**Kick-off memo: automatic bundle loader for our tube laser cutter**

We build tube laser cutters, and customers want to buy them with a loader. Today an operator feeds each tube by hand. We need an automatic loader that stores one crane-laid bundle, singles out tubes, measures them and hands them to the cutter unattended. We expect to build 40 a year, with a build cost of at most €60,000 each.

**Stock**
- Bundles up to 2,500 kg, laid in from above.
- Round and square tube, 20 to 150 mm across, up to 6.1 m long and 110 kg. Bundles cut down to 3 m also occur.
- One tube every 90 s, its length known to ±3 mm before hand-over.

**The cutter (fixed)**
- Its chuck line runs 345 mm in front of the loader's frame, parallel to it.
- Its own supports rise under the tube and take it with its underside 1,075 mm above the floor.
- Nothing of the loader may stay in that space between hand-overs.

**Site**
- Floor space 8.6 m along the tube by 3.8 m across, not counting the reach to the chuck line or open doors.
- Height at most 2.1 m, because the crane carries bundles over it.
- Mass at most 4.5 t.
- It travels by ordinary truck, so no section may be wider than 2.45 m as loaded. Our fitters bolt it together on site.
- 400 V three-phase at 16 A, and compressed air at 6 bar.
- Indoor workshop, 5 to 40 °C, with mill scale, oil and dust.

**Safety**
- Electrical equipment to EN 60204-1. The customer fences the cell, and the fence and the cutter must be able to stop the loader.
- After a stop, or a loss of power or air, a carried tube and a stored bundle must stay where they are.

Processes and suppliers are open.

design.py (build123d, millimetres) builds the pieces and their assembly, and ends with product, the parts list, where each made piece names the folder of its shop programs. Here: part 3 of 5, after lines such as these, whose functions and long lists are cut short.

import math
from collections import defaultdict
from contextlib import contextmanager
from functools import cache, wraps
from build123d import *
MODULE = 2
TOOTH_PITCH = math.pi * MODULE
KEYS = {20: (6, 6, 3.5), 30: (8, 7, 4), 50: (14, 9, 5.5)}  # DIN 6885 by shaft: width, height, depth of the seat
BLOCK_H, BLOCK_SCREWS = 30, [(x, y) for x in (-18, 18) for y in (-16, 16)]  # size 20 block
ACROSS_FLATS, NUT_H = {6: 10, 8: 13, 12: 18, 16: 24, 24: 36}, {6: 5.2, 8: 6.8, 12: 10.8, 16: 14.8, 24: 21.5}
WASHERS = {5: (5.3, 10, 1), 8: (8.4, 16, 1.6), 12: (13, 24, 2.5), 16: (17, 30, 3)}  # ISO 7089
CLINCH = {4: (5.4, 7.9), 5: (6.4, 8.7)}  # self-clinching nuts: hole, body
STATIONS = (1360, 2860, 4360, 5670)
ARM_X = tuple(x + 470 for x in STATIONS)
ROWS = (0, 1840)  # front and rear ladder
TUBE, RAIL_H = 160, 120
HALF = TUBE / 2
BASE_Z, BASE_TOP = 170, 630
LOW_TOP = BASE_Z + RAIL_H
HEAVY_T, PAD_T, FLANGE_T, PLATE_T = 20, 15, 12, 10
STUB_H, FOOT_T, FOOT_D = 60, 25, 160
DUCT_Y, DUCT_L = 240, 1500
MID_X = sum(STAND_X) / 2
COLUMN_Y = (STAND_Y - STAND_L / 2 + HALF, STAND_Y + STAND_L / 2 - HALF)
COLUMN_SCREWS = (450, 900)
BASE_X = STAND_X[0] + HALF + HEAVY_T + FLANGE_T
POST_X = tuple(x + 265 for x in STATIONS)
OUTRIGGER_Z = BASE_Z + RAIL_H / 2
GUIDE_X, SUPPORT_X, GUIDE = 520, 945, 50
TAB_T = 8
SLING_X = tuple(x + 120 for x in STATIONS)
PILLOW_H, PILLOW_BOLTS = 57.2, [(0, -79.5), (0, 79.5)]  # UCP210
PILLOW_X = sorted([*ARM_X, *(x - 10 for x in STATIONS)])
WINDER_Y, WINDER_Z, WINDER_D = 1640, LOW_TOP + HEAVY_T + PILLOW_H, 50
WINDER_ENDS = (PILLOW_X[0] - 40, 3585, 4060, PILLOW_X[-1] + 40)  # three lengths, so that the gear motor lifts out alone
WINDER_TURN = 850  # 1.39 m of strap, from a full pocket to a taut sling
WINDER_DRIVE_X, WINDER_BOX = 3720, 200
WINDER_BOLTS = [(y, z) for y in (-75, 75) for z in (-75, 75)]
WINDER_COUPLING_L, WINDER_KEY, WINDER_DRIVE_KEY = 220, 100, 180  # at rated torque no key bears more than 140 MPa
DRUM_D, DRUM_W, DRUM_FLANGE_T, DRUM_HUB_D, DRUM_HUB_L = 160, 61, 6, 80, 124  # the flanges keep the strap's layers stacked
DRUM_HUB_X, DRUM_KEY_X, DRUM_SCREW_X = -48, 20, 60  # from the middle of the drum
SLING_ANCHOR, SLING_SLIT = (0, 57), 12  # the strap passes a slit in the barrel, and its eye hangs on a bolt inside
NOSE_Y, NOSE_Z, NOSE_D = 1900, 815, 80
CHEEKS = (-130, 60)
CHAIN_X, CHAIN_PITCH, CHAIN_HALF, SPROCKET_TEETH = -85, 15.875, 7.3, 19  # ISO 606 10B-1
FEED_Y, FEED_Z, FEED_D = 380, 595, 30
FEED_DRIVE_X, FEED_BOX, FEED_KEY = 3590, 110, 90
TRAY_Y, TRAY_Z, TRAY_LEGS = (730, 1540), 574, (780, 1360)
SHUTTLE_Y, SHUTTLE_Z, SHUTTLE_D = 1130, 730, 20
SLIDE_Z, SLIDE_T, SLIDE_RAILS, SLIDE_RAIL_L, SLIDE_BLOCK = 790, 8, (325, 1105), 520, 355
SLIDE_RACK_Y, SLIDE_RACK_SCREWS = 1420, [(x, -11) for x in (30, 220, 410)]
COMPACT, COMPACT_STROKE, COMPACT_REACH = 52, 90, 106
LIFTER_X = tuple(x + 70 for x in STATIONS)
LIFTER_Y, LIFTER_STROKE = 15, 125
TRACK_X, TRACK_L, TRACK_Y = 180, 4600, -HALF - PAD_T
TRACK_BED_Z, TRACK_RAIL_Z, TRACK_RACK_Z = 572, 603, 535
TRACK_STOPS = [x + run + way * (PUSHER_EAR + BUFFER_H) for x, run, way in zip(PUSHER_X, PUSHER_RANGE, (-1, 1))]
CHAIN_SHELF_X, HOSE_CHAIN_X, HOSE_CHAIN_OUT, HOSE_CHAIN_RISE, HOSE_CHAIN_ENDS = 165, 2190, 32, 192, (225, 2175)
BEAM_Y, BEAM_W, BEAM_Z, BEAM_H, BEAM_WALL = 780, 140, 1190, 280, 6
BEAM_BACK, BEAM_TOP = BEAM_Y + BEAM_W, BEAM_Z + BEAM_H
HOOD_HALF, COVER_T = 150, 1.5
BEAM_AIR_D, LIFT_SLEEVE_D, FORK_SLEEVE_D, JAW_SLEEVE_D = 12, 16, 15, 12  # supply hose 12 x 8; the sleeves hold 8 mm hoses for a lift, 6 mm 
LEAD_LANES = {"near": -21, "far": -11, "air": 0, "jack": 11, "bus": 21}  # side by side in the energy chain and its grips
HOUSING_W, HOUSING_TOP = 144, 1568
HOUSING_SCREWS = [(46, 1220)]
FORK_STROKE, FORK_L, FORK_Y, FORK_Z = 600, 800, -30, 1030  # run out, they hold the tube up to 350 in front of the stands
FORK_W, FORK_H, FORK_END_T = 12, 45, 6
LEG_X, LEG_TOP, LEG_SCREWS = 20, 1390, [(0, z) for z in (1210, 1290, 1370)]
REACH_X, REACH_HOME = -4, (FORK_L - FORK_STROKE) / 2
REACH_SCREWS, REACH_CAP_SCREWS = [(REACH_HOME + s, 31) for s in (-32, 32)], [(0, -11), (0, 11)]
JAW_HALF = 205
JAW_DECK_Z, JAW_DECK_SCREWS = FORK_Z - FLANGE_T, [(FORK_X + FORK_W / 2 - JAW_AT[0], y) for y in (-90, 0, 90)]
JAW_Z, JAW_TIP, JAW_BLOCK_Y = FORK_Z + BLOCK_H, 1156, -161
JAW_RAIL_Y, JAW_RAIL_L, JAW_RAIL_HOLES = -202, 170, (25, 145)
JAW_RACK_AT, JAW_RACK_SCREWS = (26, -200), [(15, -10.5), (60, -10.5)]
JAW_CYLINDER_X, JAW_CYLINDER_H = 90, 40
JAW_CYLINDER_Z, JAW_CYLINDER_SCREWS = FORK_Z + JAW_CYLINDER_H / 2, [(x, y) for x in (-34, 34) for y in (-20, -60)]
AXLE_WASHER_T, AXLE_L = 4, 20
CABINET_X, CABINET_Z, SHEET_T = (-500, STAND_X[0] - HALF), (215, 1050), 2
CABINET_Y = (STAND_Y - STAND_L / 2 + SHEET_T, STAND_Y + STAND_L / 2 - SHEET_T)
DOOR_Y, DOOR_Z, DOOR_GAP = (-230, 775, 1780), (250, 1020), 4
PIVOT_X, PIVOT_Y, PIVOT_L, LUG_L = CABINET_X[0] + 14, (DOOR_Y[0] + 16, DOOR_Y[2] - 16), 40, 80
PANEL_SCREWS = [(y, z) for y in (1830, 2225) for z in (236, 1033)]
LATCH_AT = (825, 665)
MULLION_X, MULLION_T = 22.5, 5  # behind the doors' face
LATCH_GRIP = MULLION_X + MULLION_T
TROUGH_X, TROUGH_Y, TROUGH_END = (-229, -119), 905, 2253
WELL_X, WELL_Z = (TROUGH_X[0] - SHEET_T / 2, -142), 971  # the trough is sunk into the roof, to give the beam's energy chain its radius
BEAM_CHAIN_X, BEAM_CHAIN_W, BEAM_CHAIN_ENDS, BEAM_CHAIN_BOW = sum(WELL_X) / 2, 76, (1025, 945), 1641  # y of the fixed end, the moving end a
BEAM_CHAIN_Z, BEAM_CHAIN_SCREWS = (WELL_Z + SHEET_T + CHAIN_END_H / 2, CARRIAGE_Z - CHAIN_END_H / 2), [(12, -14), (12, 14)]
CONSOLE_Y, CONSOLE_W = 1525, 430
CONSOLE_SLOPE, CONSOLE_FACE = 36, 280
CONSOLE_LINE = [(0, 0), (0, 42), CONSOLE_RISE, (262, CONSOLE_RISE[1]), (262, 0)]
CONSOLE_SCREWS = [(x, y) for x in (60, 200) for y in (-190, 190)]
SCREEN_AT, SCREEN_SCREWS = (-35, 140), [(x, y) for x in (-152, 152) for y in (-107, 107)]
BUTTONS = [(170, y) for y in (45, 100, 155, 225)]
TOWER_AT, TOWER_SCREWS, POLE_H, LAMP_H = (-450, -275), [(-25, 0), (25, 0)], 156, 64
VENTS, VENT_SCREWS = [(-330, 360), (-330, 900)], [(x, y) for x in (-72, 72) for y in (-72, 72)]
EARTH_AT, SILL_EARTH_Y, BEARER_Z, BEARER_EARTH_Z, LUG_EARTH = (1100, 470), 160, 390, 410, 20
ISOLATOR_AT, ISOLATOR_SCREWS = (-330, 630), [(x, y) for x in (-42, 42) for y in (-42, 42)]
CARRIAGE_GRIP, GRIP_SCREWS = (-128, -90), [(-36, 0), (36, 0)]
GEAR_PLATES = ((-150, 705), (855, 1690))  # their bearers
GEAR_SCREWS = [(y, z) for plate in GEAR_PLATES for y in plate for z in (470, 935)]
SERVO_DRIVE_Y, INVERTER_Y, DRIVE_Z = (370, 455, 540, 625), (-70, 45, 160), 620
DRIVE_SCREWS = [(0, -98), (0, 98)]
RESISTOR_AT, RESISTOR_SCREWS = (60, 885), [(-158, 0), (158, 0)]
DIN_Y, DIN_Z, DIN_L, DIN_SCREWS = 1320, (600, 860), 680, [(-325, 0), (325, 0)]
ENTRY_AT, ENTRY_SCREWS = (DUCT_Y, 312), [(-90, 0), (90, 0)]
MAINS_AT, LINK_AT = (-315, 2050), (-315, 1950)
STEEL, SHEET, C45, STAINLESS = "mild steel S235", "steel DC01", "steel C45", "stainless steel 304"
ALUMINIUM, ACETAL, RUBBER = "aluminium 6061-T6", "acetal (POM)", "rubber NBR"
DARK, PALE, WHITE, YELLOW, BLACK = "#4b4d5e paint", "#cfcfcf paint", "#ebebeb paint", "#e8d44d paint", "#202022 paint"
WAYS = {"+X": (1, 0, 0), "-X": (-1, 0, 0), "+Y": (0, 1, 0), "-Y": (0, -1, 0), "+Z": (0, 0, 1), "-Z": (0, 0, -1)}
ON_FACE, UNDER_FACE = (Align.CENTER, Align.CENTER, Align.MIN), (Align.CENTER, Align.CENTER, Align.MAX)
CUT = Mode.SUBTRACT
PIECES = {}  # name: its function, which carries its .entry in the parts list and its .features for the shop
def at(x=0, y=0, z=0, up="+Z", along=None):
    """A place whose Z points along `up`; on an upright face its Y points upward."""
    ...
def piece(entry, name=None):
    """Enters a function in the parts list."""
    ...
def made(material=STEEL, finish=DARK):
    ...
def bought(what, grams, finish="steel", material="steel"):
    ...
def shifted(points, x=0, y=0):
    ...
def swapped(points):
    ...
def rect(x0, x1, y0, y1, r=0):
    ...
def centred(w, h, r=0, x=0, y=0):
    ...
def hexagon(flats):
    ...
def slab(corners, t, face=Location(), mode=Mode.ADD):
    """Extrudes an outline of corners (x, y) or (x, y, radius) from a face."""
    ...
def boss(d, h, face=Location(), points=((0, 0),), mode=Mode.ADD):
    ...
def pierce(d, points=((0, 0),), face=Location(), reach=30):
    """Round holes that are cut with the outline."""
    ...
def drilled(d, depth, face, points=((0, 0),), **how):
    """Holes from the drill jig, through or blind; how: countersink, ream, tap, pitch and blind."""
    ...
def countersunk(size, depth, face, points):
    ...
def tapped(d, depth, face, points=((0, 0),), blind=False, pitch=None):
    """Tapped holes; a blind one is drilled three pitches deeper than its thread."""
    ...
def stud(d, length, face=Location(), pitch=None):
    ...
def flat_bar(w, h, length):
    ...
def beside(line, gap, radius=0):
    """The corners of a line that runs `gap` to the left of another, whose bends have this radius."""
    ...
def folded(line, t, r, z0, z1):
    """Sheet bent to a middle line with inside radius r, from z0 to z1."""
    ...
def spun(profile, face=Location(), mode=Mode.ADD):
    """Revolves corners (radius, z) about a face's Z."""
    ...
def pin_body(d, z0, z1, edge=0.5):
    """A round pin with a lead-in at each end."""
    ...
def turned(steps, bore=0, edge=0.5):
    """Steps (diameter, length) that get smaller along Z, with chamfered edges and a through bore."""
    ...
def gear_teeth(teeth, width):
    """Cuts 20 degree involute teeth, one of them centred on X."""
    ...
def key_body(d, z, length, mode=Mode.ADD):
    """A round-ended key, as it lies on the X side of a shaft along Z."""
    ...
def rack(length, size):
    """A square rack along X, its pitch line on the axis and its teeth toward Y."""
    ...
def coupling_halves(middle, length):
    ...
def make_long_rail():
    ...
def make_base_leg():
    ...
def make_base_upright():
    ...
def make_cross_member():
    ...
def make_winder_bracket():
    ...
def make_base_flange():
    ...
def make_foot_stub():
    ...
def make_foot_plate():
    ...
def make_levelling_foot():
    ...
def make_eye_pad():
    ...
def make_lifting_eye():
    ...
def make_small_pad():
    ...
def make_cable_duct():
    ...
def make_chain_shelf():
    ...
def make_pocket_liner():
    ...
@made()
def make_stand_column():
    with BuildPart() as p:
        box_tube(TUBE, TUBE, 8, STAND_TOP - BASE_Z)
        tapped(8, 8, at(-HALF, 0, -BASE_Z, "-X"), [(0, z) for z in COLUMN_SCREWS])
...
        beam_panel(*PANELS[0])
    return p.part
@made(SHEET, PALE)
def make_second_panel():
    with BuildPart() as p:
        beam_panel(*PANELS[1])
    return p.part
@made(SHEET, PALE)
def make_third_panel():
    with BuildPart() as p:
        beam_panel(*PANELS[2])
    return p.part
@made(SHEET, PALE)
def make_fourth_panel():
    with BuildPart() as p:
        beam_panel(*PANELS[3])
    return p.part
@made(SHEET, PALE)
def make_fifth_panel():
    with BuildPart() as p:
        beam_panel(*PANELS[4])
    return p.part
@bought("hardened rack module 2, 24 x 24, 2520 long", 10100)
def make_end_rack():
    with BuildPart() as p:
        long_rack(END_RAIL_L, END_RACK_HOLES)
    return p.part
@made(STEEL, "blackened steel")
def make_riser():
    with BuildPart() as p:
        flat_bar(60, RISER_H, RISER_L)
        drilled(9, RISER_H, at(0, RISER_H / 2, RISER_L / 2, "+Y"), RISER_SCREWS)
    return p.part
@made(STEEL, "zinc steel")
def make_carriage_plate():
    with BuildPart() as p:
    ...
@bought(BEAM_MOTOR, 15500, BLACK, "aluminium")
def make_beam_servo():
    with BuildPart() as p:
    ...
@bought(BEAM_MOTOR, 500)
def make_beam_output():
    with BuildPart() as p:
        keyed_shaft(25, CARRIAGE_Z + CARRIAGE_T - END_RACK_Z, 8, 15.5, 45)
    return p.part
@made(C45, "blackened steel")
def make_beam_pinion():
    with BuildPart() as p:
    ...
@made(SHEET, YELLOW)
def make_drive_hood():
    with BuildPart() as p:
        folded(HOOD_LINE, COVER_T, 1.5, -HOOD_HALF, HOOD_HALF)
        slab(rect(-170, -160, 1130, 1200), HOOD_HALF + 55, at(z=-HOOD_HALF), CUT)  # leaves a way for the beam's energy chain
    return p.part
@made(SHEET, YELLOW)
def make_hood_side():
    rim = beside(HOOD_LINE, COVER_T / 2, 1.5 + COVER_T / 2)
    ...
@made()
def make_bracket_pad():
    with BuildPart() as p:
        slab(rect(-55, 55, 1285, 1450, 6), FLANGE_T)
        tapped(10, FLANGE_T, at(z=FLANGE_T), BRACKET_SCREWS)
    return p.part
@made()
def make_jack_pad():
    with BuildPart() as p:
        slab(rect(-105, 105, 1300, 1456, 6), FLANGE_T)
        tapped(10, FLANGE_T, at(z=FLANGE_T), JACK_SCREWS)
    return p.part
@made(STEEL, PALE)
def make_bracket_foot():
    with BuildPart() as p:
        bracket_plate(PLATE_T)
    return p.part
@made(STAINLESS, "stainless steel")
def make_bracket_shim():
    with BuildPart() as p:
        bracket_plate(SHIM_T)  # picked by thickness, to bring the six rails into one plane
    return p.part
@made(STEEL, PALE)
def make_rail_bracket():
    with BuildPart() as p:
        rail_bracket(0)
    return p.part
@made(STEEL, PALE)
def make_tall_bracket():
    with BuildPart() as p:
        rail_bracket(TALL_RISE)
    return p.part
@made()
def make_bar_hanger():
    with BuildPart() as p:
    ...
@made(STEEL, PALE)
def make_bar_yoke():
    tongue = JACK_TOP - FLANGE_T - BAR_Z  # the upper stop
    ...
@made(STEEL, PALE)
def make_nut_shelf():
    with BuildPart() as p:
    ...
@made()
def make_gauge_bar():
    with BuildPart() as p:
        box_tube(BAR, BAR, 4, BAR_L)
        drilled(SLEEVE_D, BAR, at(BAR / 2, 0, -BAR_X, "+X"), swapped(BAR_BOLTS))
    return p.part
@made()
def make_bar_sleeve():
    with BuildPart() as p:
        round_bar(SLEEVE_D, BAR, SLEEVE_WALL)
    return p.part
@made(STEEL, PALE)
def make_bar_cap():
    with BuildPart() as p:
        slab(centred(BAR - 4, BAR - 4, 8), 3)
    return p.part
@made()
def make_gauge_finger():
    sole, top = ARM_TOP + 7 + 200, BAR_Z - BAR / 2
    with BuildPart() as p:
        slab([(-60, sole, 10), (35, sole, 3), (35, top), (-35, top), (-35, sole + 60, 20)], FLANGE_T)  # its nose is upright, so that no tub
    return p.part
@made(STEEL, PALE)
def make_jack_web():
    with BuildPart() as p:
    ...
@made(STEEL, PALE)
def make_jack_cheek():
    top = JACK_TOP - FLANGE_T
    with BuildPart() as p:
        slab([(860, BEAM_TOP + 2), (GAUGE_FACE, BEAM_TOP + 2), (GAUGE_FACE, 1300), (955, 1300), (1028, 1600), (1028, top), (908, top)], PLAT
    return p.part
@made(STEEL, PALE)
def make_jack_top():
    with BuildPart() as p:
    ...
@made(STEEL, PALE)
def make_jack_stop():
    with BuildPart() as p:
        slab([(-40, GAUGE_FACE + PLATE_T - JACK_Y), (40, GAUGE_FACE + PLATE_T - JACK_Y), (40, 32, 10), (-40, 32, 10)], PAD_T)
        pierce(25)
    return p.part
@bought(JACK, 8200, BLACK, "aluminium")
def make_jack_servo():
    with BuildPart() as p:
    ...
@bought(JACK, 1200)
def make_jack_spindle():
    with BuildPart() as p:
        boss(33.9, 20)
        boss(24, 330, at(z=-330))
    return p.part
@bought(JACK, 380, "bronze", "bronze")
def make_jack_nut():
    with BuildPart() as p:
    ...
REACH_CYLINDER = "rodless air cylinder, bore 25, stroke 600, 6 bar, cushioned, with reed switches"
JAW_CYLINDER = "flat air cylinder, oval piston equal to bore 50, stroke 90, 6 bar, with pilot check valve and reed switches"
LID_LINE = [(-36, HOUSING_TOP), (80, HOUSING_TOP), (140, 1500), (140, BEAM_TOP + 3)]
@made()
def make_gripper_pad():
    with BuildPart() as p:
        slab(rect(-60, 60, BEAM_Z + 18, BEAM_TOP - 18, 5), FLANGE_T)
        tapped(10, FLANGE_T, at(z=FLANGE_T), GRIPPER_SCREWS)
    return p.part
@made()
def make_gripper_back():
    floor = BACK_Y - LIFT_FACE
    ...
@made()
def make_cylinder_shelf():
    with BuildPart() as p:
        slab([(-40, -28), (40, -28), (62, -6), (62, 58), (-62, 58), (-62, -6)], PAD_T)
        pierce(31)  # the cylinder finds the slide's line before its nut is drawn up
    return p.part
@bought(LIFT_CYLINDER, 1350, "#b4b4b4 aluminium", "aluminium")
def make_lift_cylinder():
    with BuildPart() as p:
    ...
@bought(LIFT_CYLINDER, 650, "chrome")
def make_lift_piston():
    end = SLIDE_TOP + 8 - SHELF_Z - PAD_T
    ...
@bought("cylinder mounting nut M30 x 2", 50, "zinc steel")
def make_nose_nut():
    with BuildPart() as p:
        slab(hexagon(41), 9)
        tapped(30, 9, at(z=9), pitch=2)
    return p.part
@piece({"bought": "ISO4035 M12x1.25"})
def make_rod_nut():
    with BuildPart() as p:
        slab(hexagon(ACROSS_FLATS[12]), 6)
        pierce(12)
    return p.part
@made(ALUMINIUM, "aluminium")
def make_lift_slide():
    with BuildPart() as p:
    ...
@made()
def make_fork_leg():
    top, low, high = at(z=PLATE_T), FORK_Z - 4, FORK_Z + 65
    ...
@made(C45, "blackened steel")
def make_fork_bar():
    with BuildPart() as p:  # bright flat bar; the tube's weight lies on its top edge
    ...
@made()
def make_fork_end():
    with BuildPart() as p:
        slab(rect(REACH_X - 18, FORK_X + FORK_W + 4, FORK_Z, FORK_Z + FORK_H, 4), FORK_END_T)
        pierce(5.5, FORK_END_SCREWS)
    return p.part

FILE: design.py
@bought(REACH_CYLINDER, 1550, "#45464e anodised aluminium", "aluminium")
def make_reach_cylinder():
    with BuildPart() as p:  # it travels with the fork
        slab(centred(36, 40, 3), FORK_L, at(up="+X"))
        boss(25, FORK_STROKE + 160, at(REACH_HOME - 80, up="+X"), mode=CUT)
        slab(centred(FORK_STROKE + 80, 6, x=FORK_L / 2), 20, mode=CUT)
        for end in (at(up="-X"), at(FORK_L, up="+X")):
            tapped(5, 12, end, REACH_CAP_SCREWS)
        boss(12, 12, at(FORK_L - 10, 0, 20), [(0, -8), (0, 8)])  # push-in fittings
    return p.part


@bought(REACH_CYLINDER, 280, "#45464e anodised aluminium", "aluminium")
def make_reach_piston():
    with BuildPart() as p:
        boss(24.9, 160, at(REACH_HOME - 80, up="+X"))
        slab(centred(70, 5.8, x=REACH_HOME), 21)
        slab(rect(REACH_HOME - 50, REACH_HOME + 50, REACH_X - LEG_X, 16), 19, at(z=21))
        pierce(5.5, REACH_SCREWS, at(up="-Y"))
    return p.part


@made(ALUMINIUM, "#2c2c30 anodised aluminium")
def make_jaw_deck():
    top, under = at(z=FLANGE_T), at(up="-Z")
    with BuildPart() as p:
        slab([(-25, -JAW_HALF, 6), (25, -JAW_HALF, 6), (55, -40), (136, -5, 6), (136, 72, 6), (25, JAW_HALF, 6), (-25, JAW_HALF, 6), (-63, 105, 10), (-63, -105, 10)], FLANGE_T)
        tapped(10, FLANGE_T, top)
        tapped(5, FLANGE_T, top, [(0, way * (JAW_RAIL_Y + y)) for way in (-1, 1) for y in JAW_RAIL_HOLES])
        countersunk(6, FLANGE_T, under, JAW_DECK_SCREWS + shifted(JAW_CYLINDER_SCREWS, JAW_CYLINDER_X))
    return p.part


@bought(JAW_CYLINDER, 950, "#2c2c30 anodised aluminium", "aluminium")
def make_jaw_cylinder():
    with BuildPart() as p:
        slab(centred(84, JAW_CYLINDER_H, 3), 135, at(z=-135))
        slab(centred(65, 34, 16), COMPACT_STROKE + 20, at(z=-32 - COMPACT_STROKE), CUT)
        pierce(16.1, reach=13)
        tapped(6, 10, at(y=-JAW_CYLINDER_H / 2, up="-Y"), JAW_CYLINDER_SCREWS)
        boss(12, 12, at(z=-147), [(-12, 0), (12, 0)])  # push-in fittings
    return p.part


@bought(JAW_CYLINDER, 290, "#55555a steel")
def make_jaw_piston():
    with BuildPart() as p:
        slab(centred(64.9, 33.9, 15.95), 20, at(z=-32))
        boss(16, COMPACT_REACH + 12, at(z=-12))
        tapped(10, 16, at(z=COMPACT_REACH))
    return p.part


@made(STEEL, BLACK)
def make_jaw_carrier():
    with BuildPart() as p:
        slab(rect(-23.5, 46, JAW_RACK_AT[1], -COMPACT_REACH - FLANGE_T), PLATE_T)
        countersunk(5, PLATE_T, at(z=PLATE_T), shifted(swapped(BLOCK_SCREWS), 0, JAW_BLOCK_Y) + [(JAW_RACK_AT[0] - y, JAW_RACK_AT[1] + x) for x, y in JAW_RACK_SCREWS])
    return p.part


@made(STEEL, BLACK)
def make_jaw_finger():
    with BuildPart() as p:
        slab([(-23, JAW_Z + 1), (23, JAW_Z + 1), (15, JAW_TIP, 5), (-15, JAW_TIP, 5)], FLANGE_T)  # it stands past the middle of a 150 tube
    return p.part


@made(STEEL, BLACK)
def make_driven_finger():
    x, z = JAW_CYLINDER_X, JAW_CYLINDER_Z
    with BuildPart() as p:
        slab([(-23, JAW_Z + 1), (x - 18, JAW_Z + 1, 6), (x - 18, z - 17, 8), (x + 18, z - 17, 8), (x + 18, z + 26, 8), (20, JAW_Z + 43, 10), (15, JAW_TIP, 5), (-15, JAW_TIP, 5)], FLANGE_T)
        drilled(11, FLANGE_T, at(x, z, FLANGE_T))
    return p.part


@made(RUBBER, "black rubber")
def make_jaw_pad():
    with BuildPart() as p:  # a pair opens from 16 to 196; the pads centre the tube and carry none of its weight
        slab(rect(-15, 15, FORK_Z + FORK_H, JAW_TIP, 5), 8)
    return p.part


@made(C45, "blackened steel")
def make_jaw_rack():
    with BuildPart() as p:
        rack(214, 20)
        tapped(5, 12, at(z=20), JAW_RACK_SCREWS, blind=True)
    return p.part


@made("phosphor bronze", "bronze")
def make_jaw_pinion():
    with BuildPart() as p:
        turned([(56, 15), (24, AXLE_L - 15.2)], 12)
        gear_teeth(26, 15)
    return p.part


@bought("shoulder screw ISO 7379 12 x 20, M10", 42, "blackened steel")
def make_pinion_axle():
    with BuildPart() as p:
        shoulder_screw(12, AXLE_L, 10, 16)
    return p.part


@bought("thick washer DIN 7349 10.5 x 25 x 4", 13, "zinc steel")
def make_axle_washer():
    with BuildPart() as p:
        boss(25, AXLE_WASHER_T)
        pierce(10.5)
    return p.part


@made(SHEET)
def make_gripper_housing():
    half, front = (HOUSING_W - COVER_T) / 2, LID_LINE[0][0] + COVER_T / 2
    under_lid, back = beside(LID_LINE, -COVER_T / 2, 1.5 + COVER_T / 2), LID_LINE[-1][0]
    across = at(-HOUSING_W, up="+X")
    with BuildPart() as p:
        folded([(-half, back), (-half, front + 16), (16 - half, front), (half - 16, front), (half, front + 16), (half, back)], COVER_T, 1.5, BEAM_Z - 2, under_lid[0][1])
        slab([(62, 1100), (200, 1100), (200, 1600), (40, 1600), (40, under_lid[0][1]), *under_lid[1:], (62, under_lid[-1][1], 3)], 2 * HOUSING_W, across, CUT)
        pierce(5.5, HOUSING_SCREWS, across, 2 * HOUSING_W)
    return p.part


@made(SHEET)
def make_housing_lid():
    half, front, top = HOUSING_W / 2, LID_LINE[0][0], at(y=HOUSING_TOP - 5, up="+Y", along="+X")
    with BuildPart() as p:
        folded(LID_LINE, COVER_T, 1.5, -half, half)
        pierce(66, face=top)
        slab(centred(36, 44, 4), 10, at(LID_LINE[-1][0] - 5, BEAM_TOP, 0, "+X"), CUT)  # hose way
        for side in (-1, 1):
            slab([(front, side * half), (front + 16.4, side * half), (front, side * (half - 16.4))], 10, top, CUT)
    return p.part


# ---------------------------------------------------------------- cabinet

LATCH = "quarter-turn cabinet latch with key-locked handle"  # EN 60204-1: the doors open only with a key
TOWER = "signal tower 24 V"
ROOF = at(y=CABINET_Z[1], up="+Y", along="+Z")  # on the shell: first along the cabinet, then across


@made(SHEET, WHITE)
def make_cabinet_shell():
    (x0, x1), (z0, z1) = shifted([CABINET_X, CABINET_Z], SHEET_T / 2, -SHEET_T / 2)
    back = at(CABINET_X[1] - SHEET_T, up="-X", along="+Z")
    with BuildPart() as p:
        folded([(x0, DOOR_Z[0]), (x0, z0), (x1, z0), (x1, z1), (x0, z1), (x0, DOOR_Z[1])], SHEET_T, 5, -CABINET_Y[1], -CABINET_Y[0])
        pierce(9, [(-y, z) for y in COLUMN_Y for z in COLUMN_SCREWS], back)
        slab(centred(150, 44, 6, -ENTRY_AT[0], ENTRY_AT[1]), 10, back * Pos(Z=-5), CUT)
        pierce(CLINCH[4][0], shifted(ENTRY_SCREWS, -ENTRY_AT[0], ENTRY_AT[1]), back, 5)
        slab(rect(-TROUGH_END - SHEET_T, SHEET_T - TROUGH_Y, *WELL_X), 10, ROOF * Pos(Z=-5), CUT)  # the trough is welded in tight
        pierce(60, [(-CONSOLE_Y, CABINET_X[0] + 130)], ROOF, 5)
        pierce(5.5, shifted(swapped(CONSOLE_SCREWS), -CONSOLE_Y, CABINET_X[0] + 4), ROOF, 5)
        pierce(14, [(-TOWER_AT[1], TOWER_AT[0])], ROOF, 5)
        pierce(CLINCH[4][0], shifted(swapped(TOWER_SCREWS), -TOWER_AT[1], TOWER_AT[0]), ROOF, 5)
        pierce(22.3, [(-y, x) for x, y in (MAINS_AT, LINK_AT)], at(y=CABINET_Z[0], up="+Y", along="+Z"), 5)
        pierce(CLINCH[4][0], [(-y, z) for y, z in PANEL_SCREWS], at(CABINET_X[0], up="-X", along="+Z"), 5)
        for z, side in zip(CABINET_Z, ("-Y", "+Y")):
            drilled(8.1, SHEET_T, at(PIVOT_X, z, 0, side, "+Z"), [(-y, 0) for y in PIVOT_Y])
    return p.part


@made(SHEET, WHITE)
def make_cabinet_end():
    with BuildPart() as p:
        slab(rect(*CABINET_X, *CABINET_Z, 7), SHEET_T)
    return p.part


@made(SHEET, WHITE)
def make_vented_end():
    with BuildPart() as p:
        slab(rect(*CABINET_X, *CABINET_Z, 7), SHEET_T)
        for vent in VENTS:
            slab(centred(125, 125, 3, *vent), SHEET_T, mode=CUT)
            pierce(CLINCH[4][0], shifted(VENT_SCREWS, *vent))
        slab(centred(62, 62, 3, *ISOLATOR_AT), SHEET_T, mode=CUT)
        pierce(CLINCH[4][0], shifted(ISOLATOR_SCREWS, *ISOLATOR_AT))
    return p.part


def vent_grille(depth):
    slab(centred(160, 160, 6), 5)
    slab(centred(124, 124, 3), depth, at(z=-depth))
    boss(116, depth, at(z=-depth), mode=CUT)
    with GridLocations(0, 12, 1, 9):
        Box(110, 6, 5, align=ON_FACE, mode=CUT)
    pierce(4.5, VENT_SCREWS)


@bought("cabinet filter fan 24 V 8 W, 60 m3/h", 600, "#dcdcdc plastic", "plastic")
def make_filter_fan():
    with BuildPart() as p:
        vent_grille(50)
        boss(48, 45, at(z=-45))
        with Locations(at(z=-30)), PolarLocations(38, 7):
            Box(34, 24, 2, rotation=(35, 0, 0))
    return p.part


@bought("cabinet outlet filter", 150, "#dcdcdc plastic", "plastic")
def make_outlet_filter():
    with BuildPart() as p:
        vent_grille(18)
    return p.part


@made(SHEET, WHITE)
def make_cabinet_stile():
    with BuildPart() as p:
        slab(rect(CABINET_Y[0], DOOR_Y[0] - DOOR_GAP / 2, *DOOR_Z), SHEET_T)
    return p.part


@made(SHEET, WHITE)
def make_cabinet_panel():
    with BuildPart() as p:
        slab(rect(DOOR_Y[2] + DOOR_GAP / 2, CABINET_Y[1], CABINET_Z[0] + 5, CABINET_Z[1] - 5), SHEET_T)
        pierce(4.5, PANEL_SCREWS)
    return p.part

@made(STEEL, WHITE)
def make_cabinet_mullion():
    x, inset = MULLION_X + MULLION_T / 2, SHEET_T + MULLION_T / 2
    low, high = CABINET_Z[0] + inset, CABINET_Z[1] - inset
    with BuildPart() as p:
        folded([(x + 35, low), (x, low), (x, high), (x + 35, high)], MULLION_T, 5, -28, 30)
    return p.part


@made(SHEET, WHITE)
def make_front_door():
    y0, y1 = DOOR_Y[0] + 3, DOOR_Y[1] - 3
    with BuildPart() as p:  # its lip lies behind the other door
        folded([(20, y0), (1, y0), (1, y1), (21.5, y1), (21.5, y1 + 20)], SHEET_T, 2, DOOR_Z[0] + DOOR_GAP, DOOR_Z[1] - DOOR_GAP)
    return p.part


@made(SHEET, WHITE)
def make_rear_door():
    y0, y1 = DOOR_Y[1] + 3, DOOR_Y[2] - 3
    with BuildPart() as p:
        folded([(20.5, y0), (1, y0), (1, y1), (20, y1)], SHEET_T, 2, DOOR_Z[0] + DOOR_GAP, DOOR_Z[1] - DOOR_GAP)
        pierce(22.3, [LATCH_AT], at(up="+X"), 5)
    return p.part


@made(STEEL, WHITE)
def make_door_lug():
    with BuildPart() as p:
        flat_bar(20, 18, LUG_L)
        tapped(6, 13, at(2, 0, LUG_L), blind=True)
        tapped(5, 11, at(10, 0, LUG_EARTH, "+X"), blind=True)
    return p.part


@bought("shoulder screw ISO 7379 8 x 40, M6", 22, "zinc steel")
def make_door_pivot():
    with BuildPart() as p:
        shoulder_screw(8, PIVOT_L, 6, 10)
    return p.part


@bought(LATCH, 40, "chrome", "zinc")
def make_latch_housing():
    with BuildPart() as p:
        boss(28, 5)
        stud(22, 18, pitch=1.5)
        pierce(12.1)
    return p.part


@bought(LATCH, 110, "#a8a8a8 plastic", "zinc")
def make_latch_handle():
    with BuildPart() as p:
        slab(rect(-11, 11, -128, 12, 8), 10, at(z=5))
        boss(17, 12, at(z=5))  # lock cylinder
        slab(centred(2, 8), 8, at(z=9), CUT)
        boss(12, LATCH_GRIP + 5, at(z=-LATCH_GRIP))
        slab(centred(8, 8), 4, at(z=-LATCH_GRIP - 4))
        tapped(5, 10, at(z=-LATCH_GRIP - 4, up="-Z"))
    return p.part


@bought("cam for a quarter-turn latch, 42 long, square 8, with lead-in ramps", 30, "zinc steel")
def make_latch_tongue():
    with BuildPart() as p:
        slab(rect(-12, 42, -11, 11, 8), 4)
        slab(centred(8.2, 8.2), 4, mode=CUT)
        for side in (-1, 1):
            slab([(5 * side, 0), (11 * side, 0), (11 * side, 2)], 28, at(14, up="+X"), CUT)
    return p.part


@bought("panel nut M22 x 1.5", 8, "black plastic", "plastic")
def make_panel_nut():
    with BuildPart() as p:
        slab(hexagon(27), 6)
        tapped(22, 6, at(z=6), pitch=1.5)
    return p.part


@made(SHEET, WHITE)
def make_cable_trough():
    x0, x1, floor, roof = WELL_X[0] + SHEET_T / 2, WELL_X[1] - SHEET_T / 2, WELL_Z + SHEET_T / 2, CABINET_Z[1]
    with BuildPart() as p:
        folded([(x0, roof + 100), (x0, floor), (x1, floor), (x1, roof)], SHEET_T, 2, -TROUGH_END, -TROUGH_Y)
        pierce(CLINCH[5][0], BEAM_CHAIN_SCREWS, at(BEAM_CHAIN_X, floor, -BEAM_CHAIN_ENDS[0], "+Y", "+X"), 5)
    return p.part


@made(SHEET, WHITE)
def make_trough_end():
    with BuildPart() as p:
        slab(rect(*WELL_X, WELL_Z, CABINET_Z[1]), SHEET_T)
    return p.part


@made(SHEET, WHITE)
def make_trough_entry():
    grip = (BEAM_CHAIN_X, BEAM_CHAIN_Z[0])
    with BuildPart() as p:
        slab(rect(*WELL_X, WELL_Z, CABINET_Z[1]), SHEET_T)
        slab(centred(54, 18, 6, *grip), SHEET_T, mode=CUT)
        pierce(CLINCH[4][0], shifted(GRIP_SCREWS, *grip))
    return p.part


@made(SHEET, WHITE)
def make_trough_cover():
    x0, x1 = TROUGH_X
    with BuildPart() as p:
        folded([(x0, 0), (x0, 51), (x1 - 1, 51), (x1 - 1, 0)], SHEET_T, 2, 8 - TROUGH_Y, -CABINET_Y[0])
    return p.part


@made(SHEET, WHITE)
def make_trough_cap():
    with BuildPart() as p:
        slab([(TROUGH_X[0] - 1, 0), (TROUGH_X[1], 0), (TROUGH_X[1], 52, 4), (TROUGH_X[0] - 1, 52, 4)], SHEET_T)
    return p.part


# The console's sloping face, in its hood's coordinates: X to the operator's right, Y up the slope.
DESK = Pos(*CONSOLE_LINE[1]) * Rot(Z=CONSOLE_SLOPE) * at(y=SHEET_T / 2, up="+Y", along="+Z")


@made(SHEET, WHITE)
def make_console_hood():
    with BuildPart() as p:
        folded(CONSOLE_LINE, SHEET_T, 2, -CONSOLE_W / 2, CONSOLE_W / 2)
        slab(centred(292, 202, 3, *SCREEN_AT), 10, DESK * Pos(Z=-5), CUT)
        pierce(22.3, BUTTONS, DESK, 5)  # IEC 60947-5-1, 22 mm
        pierce(CLINCH[4][0], shifted(SCREEN_SCREWS, *SCREEN_AT), DESK, 5)
    return p.part


@made(SHEET, WHITE)
def make_console_side():
    with BuildPart() as p:
        slab(beside(CONSOLE_LINE, SHEET_T / 2, 3), SHEET_T)
    return p.part


@made(STEEL, WHITE)
def make_console_foot():
    with BuildPart() as p:
        slab(rect(10, 252, -25, 25), 5)
        tapped(5, 5, at(z=5), sorted({(x, 0) for x, _ in CONSOLE_SCREWS}))
    return p.part


@bought("touch panel 12 inch, 24 V 20 W", 2200, "#55585a plastic", "plastic")
def make_screen():
    with BuildPart() as p:
        slab(centred(318, 228, 5), 5)
        slab(centred(290, 200, 3), 30, at(z=-30))
        pierce(4.5, SCREEN_SCREWS)
    return p.part


def push_button(head, height):
    spun([(0, 0), (15, 0), (15, height - 8), (head / 2, height - 7), (head / 2, height - 2), (head / 2 - 3, height), (0, height)])
    stud(22, 14, pitch=1.5)
    boss(19, 32, at(z=-32))


@bought("push button 22 mm, yellow, 24 V", 30, "#e0d040 plastic", "plastic")
def make_reset_button():
    with BuildPart() as p:
        push_button(26, 13)
    return p.part


@bought("push button 22 mm, red, 24 V", 30, "#c8403c plastic", "plastic")
def make_halt_button():
    with BuildPart() as p:
        push_button(26, 13)
    return p.part


@bought("push button 22 mm, green, 24 V", 30, "#58b858 plastic", "plastic")
def make_start_button():
    with BuildPart() as p:
        push_button(26, 13)
    return p.part


@bought("emergency stop button 22 mm, two NC contacts, 24 V", 60, "#e04a28 plastic", "plastic")
def make_stop_button():
    with BuildPart() as p:
        push_button(42, 30)
    return p.part


@bought(TOWER + ", pole and base", 160, "#c4c4c4 plastic", "plastic")
def make_tower_pole():
    with BuildPart() as p:
        spun([(5, -6), (6.8, -6), (6.8, 0), (35, 0), (35, 5), (13, 5), (9, 18), (9, 122), (21, 130), (21, POLE_H), (5, POLE_H)])
        tapped(24, 8, at(z=POLE_H), pitch=2)
        pierce(4.5, TOWER_SCREWS)
    return p.part


def tower_lamp():
    boss(42, LAMP_H)
    stud(24, 7, pitch=2)
    tapped(24, 8, at(z=LAMP_H), pitch=2)


@bought(TOWER + ", green LED module 1 W", 60, "#58a85c plastic", "plastic")
def make_green_lamp():
    with BuildPart() as p:
        tower_lamp()
    return p.part


@bought(TOWER + ", amber LED module 1 W", 60, "#e8cc58 plastic", "plastic")
def make_amber_lamp():
    with BuildPart() as p:
        tower_lamp()
    return p.part


@bought(TOWER + ", red LED module 1 W", 60, "#d85050 plastic", "plastic")
def make_red_lamp():
    with BuildPart() as p:
        tower_lamp()
    return p.part


@bought(TOWER + ", cap", 15, "#c4c4c4 plastic", "plastic")
def make_tower_cap():
    with BuildPart() as p:
        spun([(0, 0), (21, 0), (21, 11), (17, 15), (0, 15)])
        stud(24, 7, pitch=2)
    return p.part


@made(STEEL, WHITE)
def make_plate_bearer():
    with BuildPart() as p:
        flat_bar(20, 20, 600)
        tapped(6, 10, at(-10, 0, -BEARER_Z, "-X"), sorted({(0, z) for _, z in GEAR_SCREWS}), blind=True)
        tapped(5, 11, at(-10, 0, BEARER_EARTH_Z - BEARER_Z, "-X"), blind=True)
    return p.part


DRIVE_PLATE_NUTS = [s for y in SERVO_DRIVE_Y + INVERTER_Y for s in shifted(DRIVE_SCREWS, y, DRIVE_Z)] + shifted(RESISTOR_SCREWS, *RESISTOR_AT)
CONTROL_PLATE_NUTS = [EARTH_AT] + [s for z in DIN_Z for s in shifted(DIN_SCREWS, DIN_Y, z)]


def mounting_plate(bearers, screws):
    slab(rect(bearers[0] - 25, bearers[1] + 25, 430, 958, 5), 3)
    pierce(6.6, [s for s in GEAR_SCREWS if s[0] in bearers])
    pierce(CLINCH[5][0], screws)


@made("galvanised steel DX51D", "zinc steel")
def make_drive_plate():
    with BuildPart() as p:
        mounting_plate(GEAR_PLATES[0], DRIVE_PLATE_NUTS)
    return p.part


@made("galvanised steel DX51D", "zinc steel")
def make_control_plate():
    with BuildPart() as p:
        mounting_plate(GEAR_PLATES[1], CONTROL_PLATE_NUTS)
    return p.part


def drive_case(w, depth):
    slab(centred(w, 212, 3), 4)
    slab(centred(w, 176), depth)
    with Locations(at(z=6)), GridLocations(10, 0, w // 10 - 1, 1):
        Box(6, 176, 50, align=ON_FACE, mode=CUT)  # heat sink
    slab(centred(w - 24, 30, 2, y=55), depth + 3)  # display and keys
    slab(centred(18, 80, 1, y=-35), depth + 12)  # plugs
    pierce(5.5, DRIVE_SCREWS)


@bought("servo drive 400 V 1 kW, 10 A peak, safe torque off, brake output", 1800, "#303236 plastic", "plastic")
def make_servo_drive():
    with BuildPart() as p:
        drive_case(70, 180)
    return p.part


@bought("inverter 400 V 2.2 kW, fan cooled, safe torque off, brake relay, braking chopper", 1700, "#6c7078 plastic", "plastic")
def make_inverter():
    with BuildPart() as p:
        drive_case(105, 150)
    return p.part


@bought("braking resistor 200 ohm 500 W, aluminium clad, with thermal switch", 1000, "aluminium", "aluminium")
def make_braking_resistor():
    with BuildPart() as p:  # it takes the 0.5 kW that a full bundle gives back while it is lowered
        slab(centred(335, 60, 3), 4)
        slab(centred(295, 60), 30)
        with Locations(at(z=27)), GridLocations(0, 10, 1, 5):
            Box(295, 4, 3, align=ON_FACE, mode=CUT)
        pierce(5.5, RESISTOR_SCREWS)
    return p.part


@bought("mounting rail EN 60715 35 x 7.5", 220, "zinc steel")
def make_mounting_rail():
    with BuildPart() as p:
        side = [(13.5, 0), (13.5, 6.5), (17.5, 6.5), (17.5, 7.5), (12.5, 7.5), (12.5, 1)]
        slab(side + [(-y, z) for y, z in side[::-1]], DIN_L, at(-DIN_L / 2, up="+X"))
        pierce(5.5, DIN_SCREWS)
    return p.part


def rail_device(w, h, depth, poles=1):
    """A case whose clip grips the 35 mm rail, with a raised front for each pole or module."""
    slab(centred(w, h), depth - 18, at(z=3))
    for k in range(poles):
        slab(centred(w / poles - 2, h / 2, x=(k + 0.5) * w / poles - w / 2), 15, at(z=depth - 15))
    slab(centred(w, 35), 7.5, mode=CUT)


@bought("main isolator switch 400 V 32 A, panel mounted, with lockable handle and earth terminal", 380, "#c8403c plastic", "plastic")
def make_isolator():
    with BuildPart() as p:
        slab(centred(100, 100, 6), 5)
        slab(centred(60, 60, 3), 70, at(z=-70))
        boss(62, 14)
        slab(centred(14, 58, 5), 30)
        pierce(4.5, ISOLATOR_SCREWS)
    return p.part


@bought("circuit breakers 400 V, three-pole 16 A and 6 A on a busbar, rail clip", 720, "#e0e0e0 plastic", "plastic")
def make_breakers():
    with BuildPart() as p:
        rail_device(108, 84, 78, 2)
    return p.part


@bought("electronic fuse 24 V, 4 x 3 A, rail clip", 150, "#9a9ca0 plastic", "plastic")
def make_control_fuse():
    with BuildPart() as p:
        rail_device(36, 110, 90)
    return p.part


@bought("contactor 400 V 25 A, coil 24 V, rail clip", 500, "#505258 plastic", "plastic")
def make_contactor():
    with BuildPart() as p:
        rail_device(45, 84, 100)
    return p.part


@bought("three-level terminal blocks, 36 ways and earth, rail clip", 250, "#9a9ca0 plastic", "plastic")
def make_terminals():
    with BuildPart() as p:
        rail_device(104, 84, 72, 13)
    return p.part


@bought("power supply 400 V to 24 V 10 A, rail clip", 1000, "aluminium", "aluminium")
def make_power_supply():
    with BuildPart() as p:
        rail_device(64, 110, 120)
    return p.part


@bought("PLC 24 V with fieldbus master and I/O modules, rail clip", 900, "#404650 plastic", "plastic")
def make_controller():
    with BuildPart() as p:
        rail_device(250, 110, 85, 5)
    return p.part


@bought("two-channel safety relay 24 V, rail clip", 250, "#e8d44d plastic", "plastic")
def make_safety_relay():
    with BuildPart() as p:
        rail_device(45, 110, 115)
    return p.part


@bought("cable entry frame with strain relief", 120, "black plastic", "plastic")
def make_cable_entry():
    with BuildPart() as p:
        slab(centred(200, 64, 6), 5)
        slab(centred(144, 38, 5), 5, mode=CUT)
        pierce(4.5, ENTRY_SCREWS)
    return p.part


@bought("split strain relief block for five cables", 25, "black plastic", "plastic")
def make_cable_grip():
    with BuildPart() as p:
        slab(centred(84, 24, 4), 11)
        for lead, lane in LEAD_LANES.items():
            pierce(BEAM_AIR_D if lead == "air" else 9, [(lane, 0)])
        pierce(4.5, GRIP_SCREWS)
    return p.part


@bought("rubber grommet for a 60 hole in 2 sheet", 12, "black rubber", "rubber")
def make_roof_grommet():
    with BuildPart() as p:
        spun([(24, 2), (34, 2), (34, 0), (30, 0), (30, -SHEET_T), (31, -SHEET_T), (29.5, -SHEET_T - 3), (24, -SHEET_T - 3)])
    return p.part


@bought("cable gland M22 x 1.5", 20, "black plastic", "plastic")
def make_cable_gland():
    with BuildPart() as p:
        slab(hexagon(27), 22)
        stud(22, 12, pitch=1.5)
        pierce(14.2)
    return p.part


# ---------------------------------------------------------------- fasteners

CAP_HEAD = {4: (7, 3), 5: (8.5, 4), 6: (10, 5), 8: (13, 6), 10: (16, 8), 12: (18, 10)}  # head, key


def socket(key, top, depth):
    slab(hexagon(key), depth, at(z=top - depth), CUT)


def shoulder_screw(d, length, size, thread_length):
    boss(1.5 * d, 0.7 * d)
    pin_body(d - 0.04, -length, 1, 0.3)
    stud(size, thread_length, at(z=-length))
    socket(d / 2, 0.7 * d, 0.4 * d)


@cache
def cap_screw(d, length):
    @piece({"bought": f"ISO4762 M{d}x{length}"}, f"Cap screw M{d}x{length}")
    def make_cap_screw():
        with BuildPart() as p:
            boss(CAP_HEAD[d][0], d)
            boss(d, length, at(z=-length))
            socket(CAP_HEAD[d][1], d, 0.55 * d)
        return p.part
    return make_cap_screw


@cache
def sunk_screw(d, length):
    @piece({"bought": f"ISO10642 M{d}x{length}", "finish": "zinc steel"}, f"Countersunk screw M{d}x{length}")
    def make_sunk_screw():
        with BuildPart() as p:
            spun([(0, -length), (d / 2, -length), (d / 2, -0.62 * d), (1.12 * d, 0), (0, 0)])
            socket(d - 2, 0, 0.4 * d)
        return p.part
    return make_sunk_screw


@cache
def button_screw(d, length):
    @piece({"bought": f"ISO7380 M{d}x{length}", "finish": "zinc steel"}, f"Button screw M{d}x{length}")
    def make_button_screw():
        with BuildPart() as p:
            spun([(0, -length), (d / 2, -length), (d / 2, 0), (0.95 * d, 0), (0.9 * d, 0.2 * d), (0.42 * d, 0.55 * d), (0, 0.55 * d)])
            socket(0.6 * d, 0.55 * d, 0.35 * d)
        return p.part
    return make_button_screw


@cache
def hex_bolt(d, length):
    @piece({"bought": f"ISO4017 M{d}x{length}", "finish": "blackened steel"}, f"Bolt M{d}x{length}")
    def make_hex_bolt():
        with BuildPart() as p:
            slab(hexagon(ACROSS_FLATS[d]), 0.625 * d)
            boss(d, length, at(z=-length))
        return p.part
    return make_hex_bolt


@cache
def set_screw(d, length):
    @piece({"bought": f"ISO4026 M{d}x{length}"}, f"Set screw M{d}x{length}")
    def make_set_screw():
        with BuildPart() as p:
            boss(d, length, at(z=-length))
            socket(d / 2, 0, d / 2)
        return p.part
    return make_set_screw


@cache
def hex_nut(d):
    @piece({"bought": f"ISO4032 M{d}", "finish": "blackened steel"}, f"Nut M{d}")
    def make_hex_nut():
        with BuildPart() as p:
            slab(hexagon(ACROSS_FLATS[d]), NUT_H[d])
            pierce(d)
        return p.part
    return make_hex_nut


@cache
def lock_nut(d):
    @piece({"bought": f"ISO7040 M{d}", "finish": "blackened steel"}, f"Lock nut M{d}")
    def make_lock_nut():
        with BuildPart() as p:
            slab(hexagon(ACROSS_FLATS[d]), NUT_H[d])
            boss(0.85 * ACROSS_FLATS[d], NUT_H[d] + 0.3 * d)
            pierce(d)
        return p.part
    return make_lock_nut


@cache
def clinch_nut(d):
    @piece({"bought": f"CLINCH M{d}"}, f"Clinch nut M{d}")
    def make_clinch_nut():
        with BuildPart() as p:
            boss(CLINCH[d][1], 2)
            boss(CLINCH[d][0], 0.9, at(z=-0.9))
            pierce(d)
        return p.part
    return make_clinch_nut


@cache
def spring_pin(d, length):
    entry = {"bought": f"spring pin ISO 8752 {d} x {length}", "finish": "blackened steel", "material": "spring steel"}

    @piece(entry, f"Cross pin {d}x{length}")
    def make_spring_pin():
        with BuildPart() as p:
            boss(d, length, at(z=-length / 2))  # slit, and half a millimetre larger until it is driven in
            chamfer(p.edges().filter_by(GeomType.CIRCLE), 0.5)
            pierce(0.6 * d, reach=length)
        return p.part
    return make_spring_pin


@cache
def parallel_key(d, length):
    w, h, _ = KEYS[d]

    @piece({"bought": f"parallel key DIN 6885 A {w} x {h} x {length}", "finish": "steel", "material": "steel"}, f"Key {w}x{h}x{length}")
    def make_parallel_key():
        with BuildPart() as p:
            key_body(d, 0, length)
        return p.part
    return make_parallel_key


@piece({"bought": "ISO2338 12x30"})
def make_dowel():
    with BuildPart() as p:
        pin_body(12, 0, 30)
    return p.part


@cache
def washer(d):
    @piece({"bought": f"ISO7089 M{d}"}, f"Washer M{d}")
    def make_washer():
        with BuildPart() as p:
            boss(*WASHERS[d][1:])
            pierce(WASHERS[d][0])
        return p.part
    return make_washer


# ---------------------------------------------------------------- putting it together

COPIES, BODIES = defaultdict(list), defaultdict(list, frame=[])
JOINS, JOINTS, STOPS, COUPLES, DRIVES, CABLES, EARTHS, ORDER = [], [], [], [], [], [], [], []
benches = [ORDER]


def point(place):
    return [round(v, 4) for v in place.position]


def heading(place, way="+Z"):
    return [round(v, 6) for v in (place * Pos(*WAYS[way])).position - place.position]


def step(names, come, travel, then=(), **more):
    """A step of the order; `then` lists further moves on the way out."""
    way = {"path": [[travel * v for v in come], *then]} if then else {"from": come, "travel": travel}
    benches[-1].append({"put": list(names), **way, **more})

def copies(title):
    return [place * PIECES[title]() for place in COPIES[title]]


def all_of(title):
    return [f"{title}-{k + 1}" for k in range(len(COPIES[title]))]


class Site:
    """Coordinates on one body, in which copies are placed in their order of assembly."""

    def __init__(self, origin=Location(), body="frame"):
        self.origin, self.body = origin, body

    def on(self, body):
        return Site(self.origin, body)

    def moved(self, place):
        return Site(self.origin * place, self.body)

    def add(self, make, place, **joins):
        COPIES[make.title].append(self.origin * place)
        name = all_of(make.title)[-1]
        BODIES[self.body].append(name)
        for kind, others in joins.items():
            JOINS.extend([name, other, kind] for other in ([others] if isinstance(others, str) else others))
        return name

    def put(self, make, place, come=None, travel=80, then=(), **joins):
        """One copy; unless told otherwise it comes along its own Z."""
        name = self.add(make, place, **joins)
        step([name], heading(self.origin, come) if come else heading(self.origin * place), travel, then)
        return name

    def unit(self, fixed, moving, body, place, come=None, travel=120, moving_at=None, **joins):
        """The two parts of a bought unit; the joins are the moving part's."""
        names = [self.add(fixed, place), self.on(body).add(moving, moving_at or place, **joins)]
        step(names, heading(self.origin, come) if come else heading(self.origin * place), travel)
        return names

    def several(self, make, face, points, travel=10, then=(), **joins):
        """Copies on one face, in one step."""
        step([self.add(make, face * Pos(*p), **joins) for p in points], heading(self.origin * face), travel, then)

    def screws(self, make, face, points=((0, 0),), **more):
        length = float(make.title.rpartition("x")[2])
        names = [self.add(make, face * Pos(*p)) for p in points]
        step(names, heading(self.origin * face), length + 3, **more)
        return names

    def earth(self, face, then=()):
        """An earth screw on bare metal."""
        self.put(washer(5), face, travel=10, then=then)
        self.screws(cap_screw(5, 10), face * Pos(Z=1), then=then)
        EARTHS.append((self.body, self.origin * face))

    @contextmanager
    def bench(self, name, come="+Z", travel=300, then=()):
        """What is put inside is built aside, and then fitted as one."""
        benches.append([])
        yield
        steps = benches.pop()
        benches[-1].append({"group": name, "steps": steps})
        step(["@" + name], heading(self.origin, come), travel, then)

    def joint(self, name, kind, place, span=None, **more):
        """A joint on this body along the place's Z; it moves the body of its own name."""
        place = self.origin * place
        JOINTS.append({"name": name, "type": kind, "on": self.body, "moves": name, "at": point(place), "axis": heading(place), **({"range": list(span)} if span else {}), **more})
        return self.on(name)

    def guide(self, make, place, holes, body, blocks, push, block=make_ball_block, screw=(5, 16), seat=9):
        """A rail with its blocks, which are pushed aside for the screws that they cover."""
        names = [self.on(body).add(block, place * Pos(s)) for s in blocks]
        step([self.add(make, place), *names], heading(self.origin * place), 40)
        covered = [s for s in holes if any(abs(s - middle) < 55 for middle in blocks)]
        aside = {name: [push * v for v in heading(self.origin * place, "+X")] for name in names}
        self.screws(cap_screw(*screw), place * Pos(Z=seat), [(s, 0) for s in holes if s not in covered])
        self.screws(cap_screw(*screw), place * Pos(Z=seat), [(s, 0) for s in covered], aside=aside)

    def key(self, d, length, hub):
        step([self.add(parallel_key(d, length), hub)], heading(self.origin * hub, "+X"), 20)

    def pin(self, d, length, hub, *others, then=()):
        self.put(spring_pin(d, length), hub * at(up="+X"), travel=length + 5, then=then, press=others)


def stop(joint, values, *between):
    STOPS.extend({"joint": joint, "at": v, "between": list(between)} for v in values)


def couple(follows, driver, ratio, *between, **more):
    COUPLES.append({"follows": follows, "drive": driver, "between": list(between), **({"ratio": ratio} if ratio else {}), **more})


def drive(joint, by, rated, peak, speed, brake=False):
    DRIVES.append({"joint": joint, "by": list(by), "rated": rated, "peak": peak, "speed": speed, "brake": brake})


def in_mesh(rack_place, along, teeth, z=0):
    """The place of a pinion that meshes so far along a rack."""
    r = MODULE * teeth / 2
    turn = math.degrees((along - TOOTH_PITCH / 2) % TOOTH_PITCH / r)
    return rack_place * Pos(along, r, z) * Rot(Z=-90 - turn)


def per_degree(teeth):
    return TOOTH_PITCH * teeth / 360


frame = Site()
carriages = {}  # the sites at the two ends of the beam


def foot_socket(x, y, above):
    stub = frame.put(make_foot_stub, at(x, y, BASE_Z, "-Z"), weld=above)
    frame.put(make_foot_plate, at(x, y, BASE_Z - STUB_H, "-Z"), weld=stub)


def levelling_feet(spots):
    under = BASE_Z - STUB_H - FOOT_T
    for x, y in spots:
        with frame.bench(f"foot {len(COPIES['Levelling foot']) + 1}", "-Z", 70):
            frame.put(make_levelling_foot, at(x, y))
            frame.put(hex_nut(24), at(x, y, under, "-Z"), "+Z", 90)


def weld_base():
    put, ends = frame.put, (BASE_X, 2 * MID_X - BASE_X)
    low, high, legs = {}, {}, {}

    def rail(level, x, row):
        return level[row][x > MID_X]

    def lay(level, y, z, posts=()):
        near = put(make_long_rail, at(BASE_X, y, z, "+X"), "+Z", 130, weld=[p for x, p in posts if x < MID_X])
        level[y] = near, put(make_long_rail, at(MID_X, y, z, "+X"), "+Z", 130, weld=[near] + [p for x, p in posts if x > MID_X])

    front, rear = ROWS
    lay(low, front, OUTRIGGER_Z)
    cross = {x: put(make_cross_member, at(x, HALF, OUTRIGGER_Z, "+Y"), weld=rail(low, x, front)) for x in (GUIDE_X, *ARM_X)}
    lay(low, rear, OUTRIGGER_Z, cross.items())
    for y in ROWS:
        for x in (ends[0] + HALF, *STATIONS, ends[1] - HALF, *ARM_X):
            legs[x, y] = put(make_base_upright if x in ARM_X else make_base_leg, at(x, y, LOW_TOP), weld=rail(low, x, y))
        lay(high, y, BASE_TOP - RAIL_H / 2, [(x, leg) for (x, row), leg in legs.items() if row == y])
        for x, out in zip(ends, ("-X", "+X")):
            put(make_base_flange, at(x, y, 0, out), weld=[rail(low, x, y), rail(high, x, y)])
            put(make_eye_pad, at(x - 60 * WAYS[out][0], y, BASE_TOP), weld=rail(high, x, y))
        for x in STATIONS:
            foot_socket(x, y, rail(low, x, y))
        for x in ARM_X:
            put(make_arm_pad, at(x, y, BASE_TOP), weld=rail(high, x, y))
        for x in (GUIDE_X, SUPPORT_X):
            put(make_small_pad, at(x, y + (45 if y == front else -45), BASE_TOP), weld=rail(high, x, y))
    for x in PILLOW_X:
        under = cross.get(x) or put(make_winder_bracket, at(x, rear - HALF, OUTRIGGER_Z, "-Y"), weld=rail(low, x, rear))
        put(make_pillow_pad, at(x, WINDER_Y, LOW_TOP), weld=under)
    for post, sling, arm, lifter in zip(POST_X, SLING_X, ARM_X, LIFTER_X):
        put(make_outrigger_pad, at(post, rear + HALF, OUTRIGGER_Z, "+Y"), weld=rail(low, post, rear))
        put(make_pocket_liner, at(arm + CHAIN_X, rear + HALF, 0, "+Y"), weld=rail(high, arm, rear))
        put(make_lifter_pad, at(lifter, LIFTER_Y, BASE_TOP), weld=rail(high, lifter, front))
        for x in (sling - 50, sling + 40):
            put(make_nose_lug, at(x, up="+X"), "+Z", weld=rail(high, x, rear))
        tray_legs = [put(make_tray_leg, at(arm - RAIL_H / 2 - 20, y, LOW_TOP - 50), weld=cross[arm]) for y in TRAY_LEGS]
        put(make_chain_tray, at(arm + CHAIN_X, TRAY_Y[0], TRAY_Z, "+Y"), "+Z", weld=tray_legs)
    for start in range(ARM_X[0] - DUCT_L, ARM_X[-1], DUCT_L):
        put(make_cable_duct, at(start, DUCT_Y, LOW_TOP, "+X"), "+Z", 400, weld=[c for x, c in cross.items() if start <= x <= start + DUCT_L])
    put(make_winder_mount, at(WINDER_DRIVE_X - PAD_T, WINDER_Y, WINDER_Z, "+X"), "-Y", weld=[low[rear][1], high[rear][1]])
    put(make_feed_mount, at(FEED_DRIVE_X - PLATE_T, FEED_Y, FEED_Z, "+X"), "+Y", weld=high[front][1])
    put(make_track_bed, at(TRACK_X, TRACK_Y + PAD_T / 2, TRACK_BED_Z, "+X"), "-Y", weld=high[front])
    put(make_chain_shelf, at(CHAIN_SHELF_X, -HALF, OUTRIGGER_Z, "+X"), "-Y", weld=low[front][0])
    put(make_chain_lug, at(HOSE_CHAIN_X + HOSE_CHAIN_ENDS[1], -HALF, OUTRIGGER_Z + HOSE_CHAIN_RISE - TAB_T), "-Y", weld=legs[STATIONS[2], front])
    put(make_small_pad, BASE_VALVES * Pos(Z=-PAD_T), weld=legs[STATIONS[2], front])
    put(make_small_pad, AIR_UNIT * Pos(Z=-PAD_T), weld=high[rear][0])
    for x in (TRACK_STOPS[0] - HEAVY_T, TRACK_STOPS[1]):
        put(make_track_stop, at(x, 0, BASE_TOP, "+X"), "+Z", weld=rail(high, x, front))
    levelling_feet([(x, y) for x in STATIONS for y in ROWS])
    for x in (ends[0] + 60, ends[1] - 60):
        for y in ROWS:
            put(make_lifting_eye, at(x, y, BASE_TOP + 40))


BASE_VALVES = at(STATIONS[2] - HALF - PAD_T, 0, 400, "-X")
AIR_UNIT = at(380, ROWS[1] + HALF + PAD_T, BASE_TOP - RAIL_H / 2, "+Y")  # behind the base, with its bowl and knob in the open


def fit_drum(k, drum, travel):
    side = DRUM_W / 2 + DRUM_FLANGE_T
    drum.key(WINDER_D, WINDER_KEY, at(z=DRUM_KEY_X))
    with drum.bench(f"drum {k}", travel=travel):
        hub = drum.put(make_drum_hub, at(z=DRUM_HUB_X))
        flange = drum.put(make_drum_flange, at(z=-side), "-Z", weld=hub)
        barrel = drum.put(make_drum_barrel, at(z=-DRUM_W / 2), travel=130, weld=flange)
        drum.put(make_drum_flange, at(z=DRUM_W / 2), weld=[hub, barrel])
        benches[-1].append({"put": [drum.add(make_sling, at(z=-30))], "in_place": "wound"})
        drum.screws(hex_bolt(12, 90), at(*SLING_ANCHOR, side))
        drum.put(lock_nut(12), at(*SLING_ANCHOR, -side, "-Z"), travel=30)
    drum.screws(set_screw(8, 10), at(WINDER_D / 2 + KEYS[WINDER_D][1] - KEYS[WINDER_D][2] + 10, 0, DRUM_SCREW_X, "+X"))


def fit_winder():
    def line(x):
        return at(x, WINDER_Y, WINDER_Z, "+X")

    winder, seat = frame.joint("winder", "hinge", line(WINDER_DRIVE_X), (0, WINDER_TURN)), LOW_TOP + HEAVY_T
    lengths = dict(zip(WINDER_ENDS[1:], (make_winder_stub, make_far_winder_shaft)))
    with frame.bench("winder shaft", travel=700):
        shaft = winder.put(make_near_winder_shaft, line(WINDER_ENDS[0]), "+Z")
        for x in sorted([*PILLOW_X, *SLING_X, WINDER_DRIVE_X, *lengths]):
            travel = min(end for end in WINDER_ENDS if end > x) - x + 80
            if x in PILLOW_X:
                frame.unit(make_pillow_block, make_pillow_inner_ring, "winder", at(x, WINDER_Y, seat), "+X", travel, line(x), clamp=shaft)
            elif x in SLING_X:
                fit_drum(SLING_X.index(x) + 1, winder.moved(line(x)), travel)
            elif x in lengths:
                near, far = coupling_halves(x, WINDER_COUPLING_L)
                winder.key(WINDER_D, WINDER_KEY, line(near))
                sleeve = winder.put(make_winder_coupling, line(x - WINDER_COUPLING_L / 2), travel=130, clamp=shaft)
                with frame.bench(lengths[x].title.lower(), "+X", 130):
                    shaft = winder.put(lengths[x], line(x), clamp=sleeve)
                    winder.key(WINDER_D, WINDER_KEY, line(far))
            else:
                winder.key(WINDER_D, WINDER_DRIVE_KEY, line(x + WINDER_BOX / 2))
                motor = frame.unit(make_winder_gearmotor, make_winder_output, "winder", line(x), travel=travel)
    bolts = [s for x in PILLOW_X for s in shifted(PILLOW_BOLTS, x, WINDER_Y)]
    frame.several(washer(16), at(z=seat + 21), bolts, 43)
    frame.screws(hex_bolt(16, 40), at(z=seat + 24), bolts)
    frame.screws(hex_bolt(12, 30), at(WINDER_DRIVE_X - PAD_T, WINDER_Y, WINDER_Z, "-X"), WINDER_BOLTS)
    drive("winder", motor, 2000, 3000, 36, True)  # 2.2 kW at 6 rpm, limited by its inverter
    for k, x in enumerate(SLING_X, 1):
        roller = frame.joint(f"nose roller {k}", "hinge", at(x, NOSE_Y, NOSE_Z, "+X"))
        roller.put(make_nose_roller, at(x - 39.5, NOSE_Y, NOSE_Z, "+X"), "+Z")
        frame.put(make_nose_axle, at(x - 50, NOSE_Y, NOSE_Z, "-X"), travel=130)
        frame.put(lock_nut(16), at(x + 50, NOSE_Y, NOSE_Z, "+X"), travel=30)


SLIDE_X = CHEEKS[1] + PLATE_T + BLOCK_H
SLIDE_RACK = at(SLIDE_X + SLIDE_T, SLIDE_RACK_Y, SHUTTLE_Z + 20, "+X", "-Y")
SHUTTLE_PINION = in_mesh(SLIDE_RACK, SLIDE_RACK_Y - SHUTTLE_Y, 20, 2)
